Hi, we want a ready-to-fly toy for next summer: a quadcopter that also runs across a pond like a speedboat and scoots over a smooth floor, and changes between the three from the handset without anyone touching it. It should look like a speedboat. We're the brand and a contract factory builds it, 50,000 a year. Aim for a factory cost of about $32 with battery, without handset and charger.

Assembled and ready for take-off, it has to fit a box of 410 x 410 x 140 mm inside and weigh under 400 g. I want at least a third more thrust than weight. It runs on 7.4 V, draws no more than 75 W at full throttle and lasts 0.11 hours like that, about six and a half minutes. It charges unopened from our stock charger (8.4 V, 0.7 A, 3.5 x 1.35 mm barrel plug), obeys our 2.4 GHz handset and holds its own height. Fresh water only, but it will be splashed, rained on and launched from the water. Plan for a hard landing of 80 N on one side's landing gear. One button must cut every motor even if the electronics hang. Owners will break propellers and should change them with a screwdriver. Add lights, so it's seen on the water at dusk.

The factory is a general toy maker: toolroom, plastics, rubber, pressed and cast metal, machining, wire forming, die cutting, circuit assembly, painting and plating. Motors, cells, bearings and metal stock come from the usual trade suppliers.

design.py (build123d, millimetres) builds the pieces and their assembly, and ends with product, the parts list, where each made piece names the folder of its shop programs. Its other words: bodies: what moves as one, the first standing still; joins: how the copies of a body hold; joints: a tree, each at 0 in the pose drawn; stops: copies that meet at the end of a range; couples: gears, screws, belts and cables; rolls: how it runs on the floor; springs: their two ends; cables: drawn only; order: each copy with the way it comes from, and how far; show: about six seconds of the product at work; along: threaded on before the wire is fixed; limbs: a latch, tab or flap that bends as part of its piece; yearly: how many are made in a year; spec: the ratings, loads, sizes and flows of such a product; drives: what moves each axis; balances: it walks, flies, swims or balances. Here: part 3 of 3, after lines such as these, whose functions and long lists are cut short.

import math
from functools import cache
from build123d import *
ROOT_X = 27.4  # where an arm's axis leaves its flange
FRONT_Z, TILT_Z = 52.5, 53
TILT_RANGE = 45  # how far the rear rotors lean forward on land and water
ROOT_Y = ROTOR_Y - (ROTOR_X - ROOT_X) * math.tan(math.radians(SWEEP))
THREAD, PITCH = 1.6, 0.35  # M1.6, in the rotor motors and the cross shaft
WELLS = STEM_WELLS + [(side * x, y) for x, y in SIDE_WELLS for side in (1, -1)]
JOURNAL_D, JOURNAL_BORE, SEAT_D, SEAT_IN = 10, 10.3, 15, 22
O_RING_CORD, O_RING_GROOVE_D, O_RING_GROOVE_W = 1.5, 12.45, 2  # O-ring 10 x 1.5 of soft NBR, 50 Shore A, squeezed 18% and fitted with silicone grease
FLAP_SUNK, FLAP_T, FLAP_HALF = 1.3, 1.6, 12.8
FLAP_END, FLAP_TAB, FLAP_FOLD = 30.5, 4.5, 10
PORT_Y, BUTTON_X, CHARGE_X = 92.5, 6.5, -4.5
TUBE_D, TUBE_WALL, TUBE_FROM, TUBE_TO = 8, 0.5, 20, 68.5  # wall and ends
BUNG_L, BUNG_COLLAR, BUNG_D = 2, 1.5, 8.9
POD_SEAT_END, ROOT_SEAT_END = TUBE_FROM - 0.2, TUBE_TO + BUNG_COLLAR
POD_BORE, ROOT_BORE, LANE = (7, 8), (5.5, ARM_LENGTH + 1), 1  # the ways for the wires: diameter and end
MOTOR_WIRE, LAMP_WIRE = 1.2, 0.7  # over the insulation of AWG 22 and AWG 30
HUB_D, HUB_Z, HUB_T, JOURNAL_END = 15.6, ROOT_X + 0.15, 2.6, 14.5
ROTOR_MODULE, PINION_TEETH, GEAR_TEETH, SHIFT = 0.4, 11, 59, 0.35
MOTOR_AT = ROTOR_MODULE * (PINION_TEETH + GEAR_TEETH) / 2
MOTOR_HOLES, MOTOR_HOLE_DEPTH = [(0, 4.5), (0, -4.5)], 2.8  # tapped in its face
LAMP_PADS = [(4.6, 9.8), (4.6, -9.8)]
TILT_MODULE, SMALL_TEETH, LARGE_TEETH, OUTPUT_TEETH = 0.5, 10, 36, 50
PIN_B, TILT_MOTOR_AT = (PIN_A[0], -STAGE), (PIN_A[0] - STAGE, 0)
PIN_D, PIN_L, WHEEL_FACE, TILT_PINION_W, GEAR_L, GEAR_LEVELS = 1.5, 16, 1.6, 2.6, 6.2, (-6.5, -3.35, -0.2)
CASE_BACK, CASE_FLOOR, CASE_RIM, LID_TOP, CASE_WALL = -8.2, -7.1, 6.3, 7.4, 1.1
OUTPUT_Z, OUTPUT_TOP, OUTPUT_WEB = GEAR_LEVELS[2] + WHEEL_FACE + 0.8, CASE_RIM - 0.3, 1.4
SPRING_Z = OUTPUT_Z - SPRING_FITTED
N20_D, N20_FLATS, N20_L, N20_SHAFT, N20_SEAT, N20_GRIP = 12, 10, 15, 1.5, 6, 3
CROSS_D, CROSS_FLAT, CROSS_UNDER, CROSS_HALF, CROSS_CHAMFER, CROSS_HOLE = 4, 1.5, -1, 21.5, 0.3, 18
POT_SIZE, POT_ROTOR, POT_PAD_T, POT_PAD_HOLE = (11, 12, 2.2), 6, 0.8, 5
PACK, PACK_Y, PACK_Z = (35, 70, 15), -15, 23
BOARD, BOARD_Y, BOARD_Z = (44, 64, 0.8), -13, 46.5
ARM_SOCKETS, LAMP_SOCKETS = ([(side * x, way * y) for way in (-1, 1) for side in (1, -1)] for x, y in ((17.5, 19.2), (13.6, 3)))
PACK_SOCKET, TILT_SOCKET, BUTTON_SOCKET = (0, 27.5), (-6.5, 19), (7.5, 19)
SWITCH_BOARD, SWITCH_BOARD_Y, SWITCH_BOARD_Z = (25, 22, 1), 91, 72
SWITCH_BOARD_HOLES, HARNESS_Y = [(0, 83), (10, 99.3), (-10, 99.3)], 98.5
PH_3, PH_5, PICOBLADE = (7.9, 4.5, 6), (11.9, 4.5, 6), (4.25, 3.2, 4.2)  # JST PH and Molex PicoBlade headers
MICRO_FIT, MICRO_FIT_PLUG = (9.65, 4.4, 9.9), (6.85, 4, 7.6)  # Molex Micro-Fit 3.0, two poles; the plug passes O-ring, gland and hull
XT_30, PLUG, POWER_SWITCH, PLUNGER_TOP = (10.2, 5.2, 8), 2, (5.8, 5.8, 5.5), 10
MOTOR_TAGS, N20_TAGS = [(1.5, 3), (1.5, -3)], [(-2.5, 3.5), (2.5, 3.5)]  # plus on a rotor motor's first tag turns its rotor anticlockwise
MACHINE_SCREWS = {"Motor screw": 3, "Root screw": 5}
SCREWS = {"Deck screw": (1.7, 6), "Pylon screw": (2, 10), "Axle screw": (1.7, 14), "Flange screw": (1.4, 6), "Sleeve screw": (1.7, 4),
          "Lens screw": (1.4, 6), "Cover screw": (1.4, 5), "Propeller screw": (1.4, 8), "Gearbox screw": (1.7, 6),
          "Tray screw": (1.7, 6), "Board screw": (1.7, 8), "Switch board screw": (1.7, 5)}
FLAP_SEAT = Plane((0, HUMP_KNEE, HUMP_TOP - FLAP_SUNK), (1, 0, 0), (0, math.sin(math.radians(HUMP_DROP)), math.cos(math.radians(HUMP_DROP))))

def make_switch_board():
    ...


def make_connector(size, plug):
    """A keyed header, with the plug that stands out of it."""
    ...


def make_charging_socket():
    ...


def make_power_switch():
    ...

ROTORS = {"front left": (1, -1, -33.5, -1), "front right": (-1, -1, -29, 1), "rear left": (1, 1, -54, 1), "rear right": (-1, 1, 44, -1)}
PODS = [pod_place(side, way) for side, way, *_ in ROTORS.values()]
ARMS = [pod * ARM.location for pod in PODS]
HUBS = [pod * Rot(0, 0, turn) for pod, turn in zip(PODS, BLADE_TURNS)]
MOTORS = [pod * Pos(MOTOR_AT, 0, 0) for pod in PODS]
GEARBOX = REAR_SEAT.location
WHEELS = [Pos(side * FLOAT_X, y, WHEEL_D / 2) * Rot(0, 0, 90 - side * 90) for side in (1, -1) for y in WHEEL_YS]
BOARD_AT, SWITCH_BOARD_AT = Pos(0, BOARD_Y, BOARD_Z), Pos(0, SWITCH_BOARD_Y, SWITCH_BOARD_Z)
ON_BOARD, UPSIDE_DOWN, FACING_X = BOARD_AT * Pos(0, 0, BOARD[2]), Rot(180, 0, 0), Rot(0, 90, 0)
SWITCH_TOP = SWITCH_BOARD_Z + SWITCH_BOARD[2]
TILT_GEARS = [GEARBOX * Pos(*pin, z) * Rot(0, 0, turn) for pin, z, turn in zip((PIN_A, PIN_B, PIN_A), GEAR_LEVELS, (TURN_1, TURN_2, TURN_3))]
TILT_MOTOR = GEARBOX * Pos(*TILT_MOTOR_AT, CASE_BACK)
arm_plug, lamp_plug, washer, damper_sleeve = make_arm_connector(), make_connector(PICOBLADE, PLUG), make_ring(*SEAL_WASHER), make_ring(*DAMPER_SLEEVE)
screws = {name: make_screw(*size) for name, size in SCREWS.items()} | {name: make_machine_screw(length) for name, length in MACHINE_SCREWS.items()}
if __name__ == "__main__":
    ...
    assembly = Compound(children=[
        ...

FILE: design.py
        *[ON_BOARD * Pos(x, y) * Rot(0, 0, math.copysign(90, y)) * lamp_plug for x, y in LAMP_SOCKETS],  # Lamp connector
        ON_BOARD * Pos(*PACK_SOCKET) * make_connector(XT_30, 2 * PLUG),  # Battery connector-1
        ON_BOARD * Pos(*TILT_SOCKET) * make_connector(PH_5, PLUG),  # Tilt connector-1
        ON_BOARD * Pos(*BUTTON_SOCKET) * make_connector(PH_3, PLUG),  # Button connector-1
        SWITCH_BOARD_AT * make_switch_board(),  # Switch board-1
        *[Pos(*at, SWITCH_BOARD_Z) * UPSIDE_DOWN * screws["Switch board screw"] for at in SWITCH_BOARD_HOLES],  # Switch board screw
        Pos(BUTTON_X, PORT_Y, SWITCH_TOP) * make_power_switch(),  # Power switch-1
        Pos(CHARGE_X, PORT_Y, SWITCH_TOP) * make_charging_socket(),  # Charging socket-1
        Pos(0, HARNESS_Y, SWITCH_BOARD_Z) * UPSIDE_DOWN * make_connector(PH_3, PLUG),  # Harness connector-1
    ])


def copies(name, *numbers):
    return [f"{name}-{n}" for n in numbers]


def pair(name, n):
    """The two copies that belong to the n-th arm or side."""
    return copies(name, 2 * n - 1, 2 * n)


def spot(place, *point):
    return list((place * Pos(*point)).position)


def heading(place, *way):
    return list(Vector(spot(place, *way)) - place.position)


def moulded(folder, material, finish="#1b1b1c plastic", **more):
    return {"folder": folder, "material": material, "finish": finish, **more}


def bought(name, material, finish, grams):
    return {"bought": name, "material": material, "finish": finish, "grams": grams}


def tapped(start, end):
    return {"male": False, "d": THREAD, "pitch": PITCH, "from": list(start), "to": list(end)}


def wire(d, colour, stops, first, last):
    """A lead through stops (body, point) or (body, point, direction), which starts and ends along the given directions."""
    points = [Vector(stop[1]) for stop in stops]
    ways = [first, *((b - a).normalized() + (c - b).normalized() for a, b, c in zip(points, points[1:], points[2:])), last]
    return {"d": d, "finish": f"{colour} plastic", "through": [[stop[0], list(p), list(Vector(stop[2] if len(stop) > 2 else way).normalized())] for stop, p, way in zip(stops, points, ways)]}


NUMBERS = dict(enumerate(ROTORS, 1))
PROPELLERS = {1: "Clockwise propeller-1", 2: "Anticlockwise propeller-1", 3: "Anticlockwise propeller-2", 4: "Clockwise propeller-2"}
ARM_ROOTS = {1: "Left front socket-1", 2: "Right front socket-1", 3: "Left rear root-1", 4: "Right rear root-1"}
CARRIER = {1: "hull", 2: "hull", 3: "rear arms", 4: "rear arms"}
WHEEL_NAMES = {1: "front left wheel", 2: "rear left wheel", 3: "front right wheel", 4: "rear right wheel"}
SIDES = {1: "Left", 2: "Right"}
BOARD_CONNECTORS = [*copies("Arm connector", *NUMBERS), *copies("Lamp connector", *NUMBERS), "Battery connector-1", "Tilt connector-1", "Button connector-1"]
ROTOR_MOTOR = "brushed motor 12 x 26, 7.4 V 20 W, 43000 rpm, 0.8 ohm, knurled shaft, two M1.6 holes"
UP, DOWN, LEFT, RIGHT, AFT = [0, 0, 1], [0, 0, -1], [1, 0, 0], [-1, 0, 0], [0, 1, 0]
BOARD_TOP = BOARD_Z + BOARD[2]
STAGE_RATIO, OUTPUT_RATIO = LARGE_TEETH / SMALL_TEETH, OUTPUT_TEETH / SMALL_TEETH

def arm_wire(n, lamp, plus):
    """One of an arm's four leads: from its plug through root and tube to a motor tag or a lamp pad. The rotor's sense decides which tag takes plus."""
    (side, way, _, sense), pod, arm, body = ROTORS[NUMBERS[n]], PODS[n - 1], ARMS[n - 1], CARRIER[n]
    (x, y), pole = (LAMP_SOCKETS if lamp else ARM_SOCKETS)[n - 1], 1 if plus else -1
    hand = pole if lamp else pole * sense
    lane, along, fan = (LANE if lamp else -LANE, hand * LANE), heading(arm, 0, 0, -1), 0.7 * hand * way
    if lamp:
        plug = (x, BOARD_Y + y + way * pole * 0.625, BOARD_TOP + PICOBLADE[2] + PLUG)
        rise, lead = [(x - side * 1.5 + 0.6 * fan, plug[1] + way * 3, plug[2] + 12)], side * 10.5 + 0.6 * fan
    else:
        plug = (x, BOARD_Y + y + way * pole * 1.5, BOARD_TOP + MICRO_FIT[2] + MICRO_FIT_PLUG[2])
        rise, lead = [(x - side * 1.5 + fan, plug[1] + way * 5, plug[2] + 5.5 - pole)], side * 13.5 + fan
    if way < 0:
        inside = [("hull", p) for p in (*rise, (lead, -55, 63), (lead, -70, 54 - lane[0]))]
        inside.append(("hull", (side * 21, -ROOT_Y + 0.6 - side * lane[1], FRONT_Z - 0.6 - lane[0]), (side, -0.2, 0.1)))
    else:
        dy, dz = {(False, 1): (2.4, 1.8), (False, -1): (3.1, 0.5), (True, 1): (2.5, -0.7), (True, -1): (3.4, -0.6)}[lamp, hand * side]
        inside = [("hull", p) for p in (*rise, (lead, 45, 70), (lead, 72, 69 - 0.8 * hand * side))]
        inside += [(body, (side * (JOURNAL_END - (3.6 if lamp else 2.4)), ROOT_Y + 2 * dy - 1, TILT_Z + dz + 4.5), (0, -0.1, -1)), (body, (side * (JOURNAL_END + 0.6), ROOT_Y + dy, TILT_Z + dz), (side, 0, 0)),
                   (body, (side * (CROSS_HALF + 2.5), ROOT_Y + dy, TILT_Z + 0.9 * dz), (side, 0, 0)), (body, (side * (ROOT_X + 0.3), ROOT_Y + dy - 1.3 - 0.5 * dz, TILT_Z + 0.4 + 0.7 * dz), (side, -0.15, 0.15))]
    tube = [(body, spot(arm, *lane, s), along) for s in (ROOT_SEAT_END + 0.3, TUBE_TO - BUNG_L - 0.3, TUBE_FROM, 13)]
    if lamp:
        ends, last = [(24.9, 1.5, -9), (24.2, 1.8, -12), (22.3, 3.8, -13.8), (18.5, 6.4, -12), (14, 7.9, -8), (10, 7.1, -4), (6.8, 6.6, -1.2), (*LAMP_PADS[0], -0.65)], (-0.4, hand, 0)
    else:
        ends, last = [(23.6, 0.7, -9), (22.6, 1.5, -18), (22.2, 2.4, -24), (19, 3, -27.3), (MOTOR_AT + MOTOR_TAGS[0][0] + 0.75, MOTOR_TAGS[0][1], -27.3)], (-1, 0, 0)
    colour = ("yellow" if plus else "white") if lamp else ("red" if plus else "blue")
    stops = [("hull", plug), *inside, *tube, *((body, spot(pod, u, hand * v, z)) for u, v, z in ends)]
    return wire(LAMP_WIRE if lamp else MOTOR_WIRE, colour, stops, UP, heading(pod, *last))


def hull_wire(d, colour, points, first, last):
    return wire(d, colour, [("hull", p) for p in points], first, last)


def plug_top(socket, size, dx, plug=PLUG):
    return socket[0] + dx, BOARD_Y + socket[1], BOARD_TOP + size[2] + plug


PACK_END, HARNESS_Z = PACK_Y + PACK[1] / 2, SWITCH_BOARD_Z - PH_3[2] - PLUG
POT_X, POT_Z = LID_TOP + POT_PAD_T + POT_SIZE[2] - 0.15, TILT_Z + POT_SIZE[1] / 2 + 2.5
HULL_WIRES = [
    *(hull_wire(2, colour, [(dx, PACK_END, 31), (dx, 30, 39), (dx, 30, 59), (dx, 22.5, 67), plug_top(PACK_SOCKET, XT_30, dx, 2 * PLUG)], AFT, DOWN) for dx, colour in ((2.5, "red"), (-2.5, "black"))),
    *(hull_wire(0.7, colour, [plug_top(TILT_SOCKET, PH_5, dx), (-8 + dx / 2, 13, 63), (-20.5, 42 + dx, 66), (CASE_BACK - N20_L - 0.8, ROOT_Y + TILT_MOTOR_AT[0] + u, TILT_Z + v + 0.6)], UP, DOWN)
      for dx, (u, v), colour in zip((-4, -2), N20_TAGS, ("red", "blue"))),
    *(hull_wire(0.7, colour, [plug_top(TILT_SOCKET, PH_5, dx), (-5 + dx, 14, 69), (3 + dx, 55, 73), (POT_X - 1.3, ROOT_Y + u - 4, POT_Z + 6 + u / 3), (POT_X, ROOT_Y + u, POT_Z)], UP, DOWN)
      for dx, u, colour in ((0, -2.5, "orange"), (2, 0, "white"), (4, 2.5, "black"))),
    *(hull_wire(0.9, colour, [plug_top(BUTTON_SOCKET, PH_3, dx), (8 + dx, 14, 63), (13 + dx, 38, 46), (13 + dx, 72, 38), (9 + dx, 104, 38), (4 + dx, 112, 47), (1 + dx, 104, 54), (dx, HARNESS_Y + 0.6, 59), (dx, HARNESS_Y, HARNESS_Z)], UP, UP)
      for dx, colour in ((-2, "red"), (0, "black"), (2, "green"))),
]


def pod_steps(n):
    pod, arm = PODS[n - 1], ARMS[n - 1]
    one = lambda name: [f"{name}-{n}"]
    return [
        {"put": one("Pod frame")},
        *({"put": [f"Bearing outer ring-{k}", f"Bearing inner ring-{k}"], "from": way, "travel": 10} for k, way in ((2 * n - 1, UP), (2 * n, DOWN))),
        {"group": f"motor {n}", "steps": [{"put": one("Rotor motor") + one("Rotor motor shaft")}, {"put": one("Rotor pinion"), "from": UP, "travel": 8}]},
        {"put": [f"@motor {n}"], "from": DOWN, "travel": 30},
        {"put": pair("Motor screw", n), "from": UP, "travel": 10},
        {"put": one("Rotor shaft"), "from": DOWN, "travel": 45},
        {"put": one("Motor cup"), "from": DOWN, "travel": 35},
        {"put": one("Lamp board"), "from": DOWN, "travel": 35},
        {"put": one("Lens"), "from": DOWN, "travel": 35},
        {"put": pair("Lens screw", n), "from": UP, "travel": 10},
        {"put": one("Main gear"), "from": UP, "travel": 22},
        {"put": one("Gear cover"), "from": UP, "travel": 25},
        {"put": pair("Cover screw", n), "from": UP, "travel": 10},
        {"put": one("Arm tube"), "from": heading(arm, 0, 0, 1), "travel": 20},
        {"put": one("Wire bung"), "from": heading(arm, 0, 0, 1), "travel": 6},
        {"put": [ARM_ROOTS[n]], "from": heading(arm, 0, 0, 1), "travel": 18},
        {"put": pair("Sleeve screw", n), "from": heading(arm, 1, 0, 0), "travel": 6},
    ]


def flange_screws(n, out):
    return {"put": copies("Flange screw", 3 * n - 2, 3 * n - 1, 3 * n), "from": out, "travel": 8}


def float_steps(n, out):
    wheels = (2 * n - 1, 2 * n)
    return [
        {"put": [f"{SIDES[n]} float shell-1"]},
        {"put": [f"{SIDES[n]} float core-1"], "from": DOWN, "travel": 40},
        {"put": copies("Wheel fork", *wheels), "from": DOWN, "travel": 22},
        {"put": copies("Wheel", *wheels), "from": DOWN, "travel": 14},
        {"put": copies("Axle screw", *wheels), "from": out, "travel": 22},
    ]


ORDER = [
    {"put": ["Hull-1"]},
    {"put": ["Transom-1"], "from": AFT, "travel": 20},
    *(step for n, out in ((3, LEFT), (4, RIGHT)) for step in (
        {"put": [f"Journal seal-{n}"], "from": out, "travel": 8},
        {"put": [f"Gland ring-{n - 2}"], "from": out, "travel": 8},
        flange_screws(n, out),
        {"group": f"{NUMBERS[n]} arm", "steps": pod_steps(n)})),
    # The rear arms' plugs go in through gland, seal and bore now, before the cross shaft stands in their way.
    # The arms wait beside the hull, with their leads laid aft, until the gearbox is down.
    {"group": "tilt gearbox", "steps": [
        {"put": ["Tilt case-1"]},
        {"put": copies("Gear pin", 1, 2), "from": LEFT, "travel": 16},
        {"group": "tilt motor", "steps": [{"put": ["Tilt motor-1", "Tilt motor shaft-1"]}, {"put": ["Tilt pinion-1"], "from": LEFT, "travel": 6}]},
        {"put": ["@tilt motor"], "from": RIGHT, "travel": 14},
        *({"put": [name], "from": LEFT, "travel": 16} for name in copies("Tilt gear", 1, 2, 3)),
        {"group": "clutch", "steps": [
            {"put": ["Cross shaft-1"]},
            {"put": ["Clutch hub-1"], "from": LEFT, "travel": 26},
            *({"put": [name], "from": RIGHT, "travel": 30} for name in ("Tilt wheel-1", "Clutch spring-1", "Clutch collar-1"))]},
        {"put": ["@clutch"], "from": LEFT, "travel": 32},
        {"put": ["Tilt lid-1"], "from": LEFT, "travel": 20},
        {"put": copies("Gearbox screw", 1, 2, 3), "from": LEFT, "travel": 8},
        {"put": ["Potentiometer pad-1"], "from": LEFT, "travel": 16},
        {"put": ["Potentiometer-1", "Potentiometer rotor-1"], "from": LEFT, "travel": 16}]},
    {"put": ["@tilt gearbox"], "from": UP, "travel": 50},
    {"put": copies("Gearbox screw", 4, 5), "from": UP, "travel": 40},
    *(step for n, out in ((3, LEFT), (4, RIGHT)) for step in (
        {"put": [f"@{NUMBERS[n]} arm"], "from": out, "travel": 22},
        {"put": [f"Root screw-{n - 2}"], "from": UP, "travel": 14})),
    *(step for n, out in ((1, LEFT), (2, RIGHT)) for step in (
        {"put": [f"Journal seal-{n}"], "from": out, "travel": 8},
        {"group": f"{NUMBERS[n]} arm", "steps": pod_steps(n)},
        {"put": [f"@{NUMBERS[n]} arm"], "from": out, "travel": 22},
        flange_screws(n, out))),
    {"put": ["Battery-1"], "from": UP, "travel": 50},
    {"put": copies("Battery pad", 1, 2), "from": UP, "travel": 35},
    {"put": ["Battery tray-1"], "from": UP, "travel": 35},
    {"put": copies("Tray screw", 1, 2, 3, 4), "from": UP, "travel": 35},
    {"group": "controller", "steps": [
        {"put": ["Control board-1"]},
        {"put": BOARD_CONNECTORS, "from": UP, "travel": 6},
        *({"put": copies(name, 1, 2, 3, 4), "from": UP, "travel": 6} for name in ("Board damper", "Damper sleeve"))]},
    {"put": ["@controller"], "from": UP, "travel": 30},
    {"put": copies("Board screw", 1, 2, 3, 4), "from": UP, "travel": 25},
    {"put": ["Deck gasket-1"], "from": UP, "travel": 8},
    {"group": "deck", "steps": [
        {"put": ["Deck-1"]},
        {"put": ["Vent membrane-1"], "from": DOWN, "travel": 26},
        {"put": ["Port flap-1"], "from": list(FLAP_SEAT.z_dir), "travel": 8},
        {"group": "switch panel", "steps": [{"put": ["Switch board-1"]}, {"put": ["Power switch-1", "Charging socket-1"], "from": UP, "travel": 6}, {"put": ["Harness connector-1"], "from": DOWN, "travel": 6}]},
        {"put": ["@switch panel"], "from": DOWN, "travel": 24},
        {"put": copies("Switch board screw", 1, 2, 3), "from": DOWN, "travel": 18}]},
    {"put": ["@deck"], "from": UP, "travel": 20},
    *({"put": copies(name, *range(1, len(WELLS) + 1)), "from": DOWN, "travel": 55} for name in ("Sealing washer", "Deck screw")),
    *(step for n, out in ((1, LEFT), (2, RIGHT)) for step in (
        {"group": f"{SIDES[n].lower()} float", "steps": float_steps(n, out)},
        {"put": [f"@{SIDES[n].lower()} float"], "from": out, "travel": 20},
        {"put": pair("Pylon screw", n), "from": DOWN, "travel": 15})),
    {"put": list(PROPELLERS.values()), "from": UP, "travel": 18},
    *({"put": [f"Propeller screw-{n}"], "from": heading(HUBS[n - 1], 1, 0, 0), "travel": 10} for n in NUMBERS),
    {"put": copies("Spinner", *NUMBERS), "from": UP, "travel": 8},
]


def spin(turns, rear=None):
    """Each rotor's angle, in its own sense, after so many turns."""
    return {f"{name} rotor": sense * 360 * (rear if rear and way > 0 else turns) for name, (_, way, _, sense) in ROTORS.items()}


product = {
    "name": "Amphibious tilt-rotor quadcopter",
    "yearly": 50000,
    "pieces": {
        "Hull": moulded("hull", "ABS"),
        "Transom": moulded("transom", "ABS"),
        "Deck": moulded("deck", "ABS", "#ff5410 plastic"),
        "Deck gasket": moulded("deck_gasket", "silicone", "black rubber"),
        "Port flap": moulded("port_flap", "silicone", "black rubber"),
        "Left float shell": moulded("float_shell_left", "ABS"),
        "Right float shell": moulded("float_shell_right", "ABS"),
        "Left float core": moulded("float_core_left", "foam", "#232324 plastic"),
        "Right float core": moulded("float_core_right", "foam", "#232324 plastic"),
        "Wheel fork": moulded("wheel_fork", "PA6"),
        "Wheel": moulded("wheel", "PP"),
        "Left front socket": moulded("front_socket_left", "PA6"),
        "Right front socket": moulded("front_socket_right", "PA6"),
        "Left rear root": moulded("rear_root_left", "PA6"),
        "Right rear root": moulded("rear_root_right", "PA6"),
        "Gland ring": moulded("gland_ring", "acetal (POM)"),
        "Arm tube": {"folder": "arm_tube", "material": "aluminium 6061-T6", "finish": "#3c3c3e anodised aluminium"},
        "Wire bung": moulded("wire_bung", "silicone", "grey rubber"),
        "Pod frame": moulded("pod_frame", "PP-GF30"),
        "Gear cover": moulded("gear_cover", "PP"),
        "Motor cup": moulded("motor_cup", "PP"),
        "Lens": moulded("lens", "PP", "white plastic"),
        "Rotor pinion": moulded("rotor_pinion", "PA6", "#d9d2b8 plastic"),
        "Main gear": moulded("main_gear", "acetal (POM)", "white plastic"),
        "Rotor shaft": {"folder": "rotor_shaft", "material": "stainless steel 304", "finish": "stainless steel"},
        "Clockwise propeller": moulded("propeller_cw", "PP", "#262627 plastic"),
        "Anticlockwise propeller": moulded("propeller_ccw", "PP", "#262627 plastic"),
        "Spinner": moulded("spinner", "ABS", "chrome"),
        "Tilt case": moulded("tilt_case", "ABS", "#55575a plastic"),
        "Tilt lid": moulded("tilt_lid", "ABS", "#55575a plastic"),
        "Tilt pinion": moulded("tilt_pinion", "PA6", "#d9d2b8 plastic"),
        "Tilt gear": moulded("tilt_gear", "acetal (POM)", "white plastic"),
        "Tilt wheel": moulded("tilt_wheel", "PA6", "#d9d2b8 plastic"),
        "Clutch hub": moulded("clutch_hub", "acetal (POM)", "white plastic"),
        "Clutch collar": moulded("clutch_collar", "acetal (POM)", "white plastic"),
        "Clutch spring": {"folder": "clutch_spring", "material": "spring steel", "finish": "blackened steel"},
        "Cross shaft": {"folder": "cross_shaft", "material": "aluminium 7075-T6", "finish": "aluminium",
                        "threads": [tapped((0, CROSS_FLAT, z), (0, CROSS_UNDER, z)) for z in (CROSS_HOLE, -CROSS_HOLE)]},
        "Potentiometer pad": {"folder": "potentiometer_pad", "material": "foam", "finish": "grey rubber"},
        "Battery tray": moulded("battery_tray", "PP"),
        "Battery pad": {"folder": "battery_pad", "material": "foam", "finish": "grey rubber"},
        "Control board": {"folder": "control_board", "material": "FR4", "finish": "green plastic"},
        "Switch board": {"folder": "switch_board", "material": "FR4", "finish": "green plastic"},
        "Lamp board": {"folder": "lamp_board", "material": "FR4", "finish": "white plastic"},
        "Rotor motor": {**bought(ROTOR_MOTOR, "steel", "zinc steel", 9.5), "threads": [tapped((*at, 0), (*at, -MOTOR_HOLE_DEPTH)) for at in MOTOR_HOLES]},
        "Rotor motor shaft": bought(ROTOR_MOTOR, "steel", "steel", 0.4),
        "Tilt motor": bought("brushed motor N20, 7.4 V 1 W, knurled shaft", "steel", "zinc steel", 4.5),
        "Tilt motor shaft": bought("brushed motor N20, 7.4 V 1 W, knurled shaft", "steel", "steel", 0.22),
        "Bearing outer ring": bought("ball bearing MR63ZZ 3 x 6 x 2.5, stainless", "stainless steel", "stainless steel", 0.14),
        "Bearing inner ring": bought("ball bearing MR63ZZ 3 x 6 x 2.5, stainless", "stainless steel", "stainless steel", 0.13),
        "Potentiometer": bought("hollow-shaft potentiometer 10k, 4 mm D bore", "PBT", "black plastic", 0.3),
        "Potentiometer rotor": bought("hollow-shaft potentiometer 10k, 4 mm D bore", "PBT", "white plastic", 0.1),
        "Battery": bought("lithium-polymer pack 2S 7.4 V 1200 mAh 25C with XT30 lead, balancing protection circuit and thermistor cut-off", "lithium-polymer cells", "#2f62b5 plastic", 62),
        "Arm connector": bought("Micro-Fit 3.0 2-pin header and plug, 6 A", "PA6", "black plastic", 1),
        "Lamp connector": bought("PicoBlade 1.25 2-pin header and plug, 1 A", "PA6", "white plastic", 0.08),
        "Battery connector": bought("XT30 board socket and plug, 15 A steady and 30 A peak", "PA6", "yellow plastic", 1.6),
        "Tilt connector": bought("JST PH 5-pin header and plug", "PA6", "white plastic", 0.3),
        "Harness connector": bought("JST PH 3-pin header and plug", "PA6", "white plastic", 0.2),
        "Button connector": bought("JST PH 3-pin header and plug", "PA6", "white plastic", 0.2),
        "Charging socket": bought("DC jack 3.5 x 1.35, upright, 12 V 1 A", "PBT", "black plastic", 0.6),
        "Power switch": bought("latching push switch 5.8 x 5.8 x 10, 30 V 100 mA, travel 2", "PA6", "black plastic", 0.35),
        "Board damper": bought("silicone damping grommet 5.5 x 3.8 for a 3.6 hole", "silicone", "blue rubber", 0.07),
        "Damper sleeve": bought("brass spacer 2.4 x 1.8 x 3.8", "brass", "brass", 0.06),
        "Sealing washer": bought("nylon sealing washer 1.7 x 3.5 x 0.5", "PA6", "white plastic", 0.004),
        "Vent membrane": bought("self-adhesive vent 4.5, water-repellent polyester mesh", "PET", "white plastic", 0.01),
        "Journal seal": {"bought": f"ORING {JOURNAL_D}x{O_RING_CORD}"},
        "Gear pin": {"bought": f"ISO2338 {PIN_D}x{PIN_L}"},
        **{name: {"bought": f"TAPPING {d}x{length}", "finish": "stainless steel"} for name, (d, length) in SCREWS.items()},
        **{name: {"bought": f"ISO7045 M{THREAD}x{length}", "finish": "stainless steel"} for name, length in MACHINE_SCREWS.items()},
    },
    "bodies": {
        "hull": ["Hull-1"],
        "rear arms": ["Cross shaft-1", "Tilt wheel-1", "Clutch hub-1", "Clutch collar-1", "Clutch spring-1", "Potentiometer rotor-1", *pair("Root screw", 1), *(c for n in (3, 4) for c in (
            ARM_ROOTS[n], *(f"{name}-{n}" for name in ("Arm tube", "Wire bung", "Pod frame", "Gear cover", "Motor cup", "Lens", "Lamp board", "Rotor motor")),
            *(c for name in ("Sleeve screw", "Lens screw", "Cover screw", "Motor screw", "Bearing outer ring") for c in pair(name, n))))],
        **{f"{name} rotor": [PROPELLERS[n], *(f"{c}-{n}" for c in ("Rotor shaft", "Main gear", "Propeller screw", "Spinner")), *pair("Bearing inner ring", n)] for n, name in NUMBERS.items()},
        **{f"{name} armature": [f"Rotor motor shaft-{n}", f"Rotor pinion-{n}"] for n, name in NUMBERS.items()},
        **{f"tilt gear {n}": [f"Tilt gear-{n}"] for n in (1, 2, 3)},
        "tilt armature": ["Tilt motor shaft-1", "Tilt pinion-1"],
        **{name: [f"Wheel-{n}"] for n, name in WHEEL_NAMES.items()},
    },
    # The bearings' inner rings are a slip fit on the shaft, shut in by its head and the gear's hub; the knurls under the pinions aren't drawn
    "joins": [
        ["Transom-1", "Hull-1", "glue"], ["Port flap-1", "Deck-1", "snap"], ["Vent membrane-1", "Deck-1", "glue"],
        *([f"{side} float core-1", f"{side} float shell-1", "glue"] for side in SIDES.values()),
        *([f"Wheel fork-{n}", f"{SIDES[(n + 1) // 2]} float core-1", "glue"] for n in WHEEL_NAMES),
        *(join for n in NUMBERS for join in (
            [f"Rotor pinion-{n}", f"Rotor motor shaft-{n}", "press"], [f"Spinner-{n}", PROPELLERS[n], "press"], [f"Wire bung-{n}", f"Arm tube-{n}", "press"], [f"Gear cover-{n}", f"Pod frame-{n}", "snap"],
            *([ring, f"Pod frame-{n}", "press"] for ring in pair("Bearing outer ring", n)))),
        ["Tilt motor-1", "Tilt case-1", "press"], ["Tilt pinion-1", "Tilt motor shaft-1", "press"],
        ["Clutch hub-1", "Cross shaft-1", "press"], ["Clutch collar-1", "Cross shaft-1", "press"],
        ["Potentiometer pad-1", "Tilt lid-1", "glue"], ["Potentiometer-1", "Potentiometer pad-1", "glue"],
        *([pin, "Tilt case-1", "press"] for pin in pair("Gear pin", 1)), *([pad, "Battery-1", "glue"] for pad in pair("Battery pad", 1)),
        *([c, "Control board-1", "solder"] for c in BOARD_CONNECTORS),
        *([c, "Switch board-1", "solder"] for c in ("Power switch-1", "Charging socket-1", "Harness connector-1")),
    ],
    "joints": [
        {"name": "tilt", "type": "hinge", "on": "hull", "moves": "rear arms", "at": [0, ROOT_Y, TILT_Z], "axis": LEFT, "range": [0, TILT_RANGE]},
        *({"name": f"{name} rotor", "type": "hinge", "on": CARRIER[n], "moves": f"{name} rotor", "at": spot(PODS[n - 1], 0, 0, 0), "axis": UP} for n, name in NUMBERS.items()),
        *({"name": f"{name} motor", "type": "hinge", "on": CARRIER[n], "moves": f"{name} armature", "at": spot(MOTORS[n - 1], 0, 0, 0), "axis": UP} for n, name in NUMBERS.items()),
        *({"name": f"tilt gear {n}", "type": "hinge", "on": "hull", "moves": f"tilt gear {n}", "at": spot(at, 0, 0, GEAR_L / 2), "axis": LEFT} for n, at in enumerate(TILT_GEARS, 1)),
        {"name": "tilt motor", "type": "hinge", "on": "hull", "moves": "tilt armature", "at": spot(TILT_MOTOR, 0, 0, 0), "axis": LEFT},
        *({"name": name, "type": "hinge", "on": "hull", "moves": name, "at": spot(WHEELS[n - 1], 0, 0, 0), "axis": LEFT} for n, name in WHEEL_NAMES.items()),
    ],
    "stops": [{"joint": "tilt", "at": at, "between": [ARM_ROOTS[n], f"Gland ring-{n - 2}"]} for n in (3, 4) for at in (0, TILT_RANGE)],
    "limbs": [{"name": "flap", "of": "Port flap-1", "box": [[-FLAP_HALF - 1, FLAP_FOLD, -4], [FLAP_HALF + 1, FLAP_END + 6, 4]],
               "at": [0, FLAP_FOLD, FLAP_T], "axis": LEFT, "range": [0, 100]}],
    "springs": [{"copy": "Clutch spring-1", "from": ["rear arms", spot(GEARBOX, 0, 0, SPRING_Z)], "to": ["rear arms", spot(GEARBOX, 0, 0, OUTPUT_Z)]}],
    "couples": [
        *({"follows": f"{name} motor", "drive": f"{name} rotor", "ratio": -GEAR_TEETH / PINION_TEETH, "between": [f"Rotor pinion-{n}", f"Main gear-{n}"]} for n, name in NUMBERS.items()),
        {"follows": "tilt gear 3", "drive": "tilt", "ratio": -OUTPUT_RATIO, "between": ["Tilt gear-3", "Tilt wheel-1"]},
        {"follows": "tilt gear 2", "drive": "tilt gear 3", "ratio": -STAGE_RATIO, "between": ["Tilt gear-2", "Tilt gear-3"]},
        {"follows": "tilt gear 1", "drive": "tilt gear 2", "ratio": -STAGE_RATIO, "between": ["Tilt gear-1", "Tilt gear-2"]},
        {"follows": "tilt motor", "drive": "tilt gear 1", "ratio": -STAGE_RATIO, "between": ["Tilt pinion-1", "Tilt gear-1"]},
    ],
    # Rotors: 1.6 mN m/A, 0.8 ohm and 0.2 A unloaded, through 5.36 to 1 at 92%; they run free at 8,000 rpm. A hover takes 12.3 mN m at 5,070 rpm (1.8 A, 6.0 V, 3 W lost
    #   in the motor), and 1.4 times the weight 17 mN m at 6,000 rpm (2.4 A, 7.3 V). The peak is that of the 4.6 A current limit.
    #   The thrust pulls the arms off their flight stop, so the processor holds their angle by the potentiometer, as a servo does.
    #   The clutch's spring presses with 27 N, so that a knock of over 0.32 N m slips the face teeth; the potentiometer turns with the arms and keeps their angle.
    "drives": [
        *({"joint": f"{name} rotor", "by": [f"Rotor motor-{n}", f"Rotor motor shaft-{n}"], "rated": 0.014, "peak": 0.035, "speed": 48000} for n, name in NUMBERS.items()),
        {"joint": "tilt", "by": ["Tilt motor-1", "Tilt motor shaft-1"], "rated": 0.13, "peak": 0.3, "speed": 60},
    ],
    "balances": True,
    "rolls": {"along": [0, -1, 0], "wheels": [[name, f"Wheel-{n}"] for n, name in WHEEL_NAMES.items()]},
    # Rails: the pack gives 7.4 V, 6 A in a hover, 10 A at full throttle and 19 A at the peak, through its protection circuit and the XT30 to the main switch Q11.
    #   Behind Q11 lie the battery plane, all drives, and U5, which gives 3.3 V, 0.1 A, to processor U1, radio U2, inertial sensor U3, barometer U4 and the potentiometer.
    # Rotor motors, limited to 4.6 A each: Q1 to Q4 with flywheel diodes D1 to D4, by the red (plus) and blue leads from J1 to J4. U1 reads each current on a shunt,
    #   R21 to R24, shortens the pulses at the limit, and stops a rotor that stays there for a second. Diagonal motors are wired alike, and neighbours the other way round.
    # Lamp boards, 15 mA each: Q5 (front) and Q6 (rear), by the yellow (plus) and white leads from J8 to J11.
    # Tilt motor, 0.5 A at most: bridge U6, by J6 pins 1 and 2. Potentiometer: an analogue input of U1, by J6 pins 3 to 5.
    # Power button: the green lead from J7. It latches, and is all that holds Q11 on: a second press cuts every drive, whatever the processor does.
    # Watchdog: the pulses for Q1 to Q4 and U6 pass through buffer U8, which timer U7 holds open only while U1's flight loop feeds it. 0.1 s after the last feed U8 shuts,
    #   and pull-down resistors close every drive. U1 stops feeding U7 when the handset orders a stop.
    # Floor mode: U1 limits the rear two rotor motors to 0.8 A each, about 0.7 N together, and lets them stay at that limit.
    # Charging socket, 8.4 V 0.7 A from the charger: the red and black leads to J7, the resettable fuse F1, and the XT30. The pack is charged in place, through its protection.
    # Each arm's leads come with their two plugs on, and are threaded from the root to the pod and soldered there; the finished arm's plugs go in through the hull's bore,
    #   those of the rear arms before the tilt gearbox is fitted.
    # The leads are drawn from the top of each plug to the solder tag or pad, and the motors' suppression capacitors are left out
    "cables": [*(arm_wire(n, lamp, plus) for n in NUMBERS for lamp in (False, True) for plus in (True, False)), *HULL_WIRES],
    "order": ORDER,
    "show": [
        {"light": True, "seconds": 0.4},
        {"move": spin(3), "seconds": 1.4, "steady": True},
        {"move": {**spin(6), "tilt": TILT_RANGE}, "seconds": 1.2, "steady": True},
        {"move": {**spin(7, 12), "roll": 220}, "seconds": 2, "steady": True},
        {"move": {**spin(11, 16), "tilt": 0}, "seconds": 1.4, "steady": True},
    ],
    "spec": {"grams": 360, "size": [None, None, 125], "volts": 7.4, "watts": 75, "run_hours": 0.11},
}
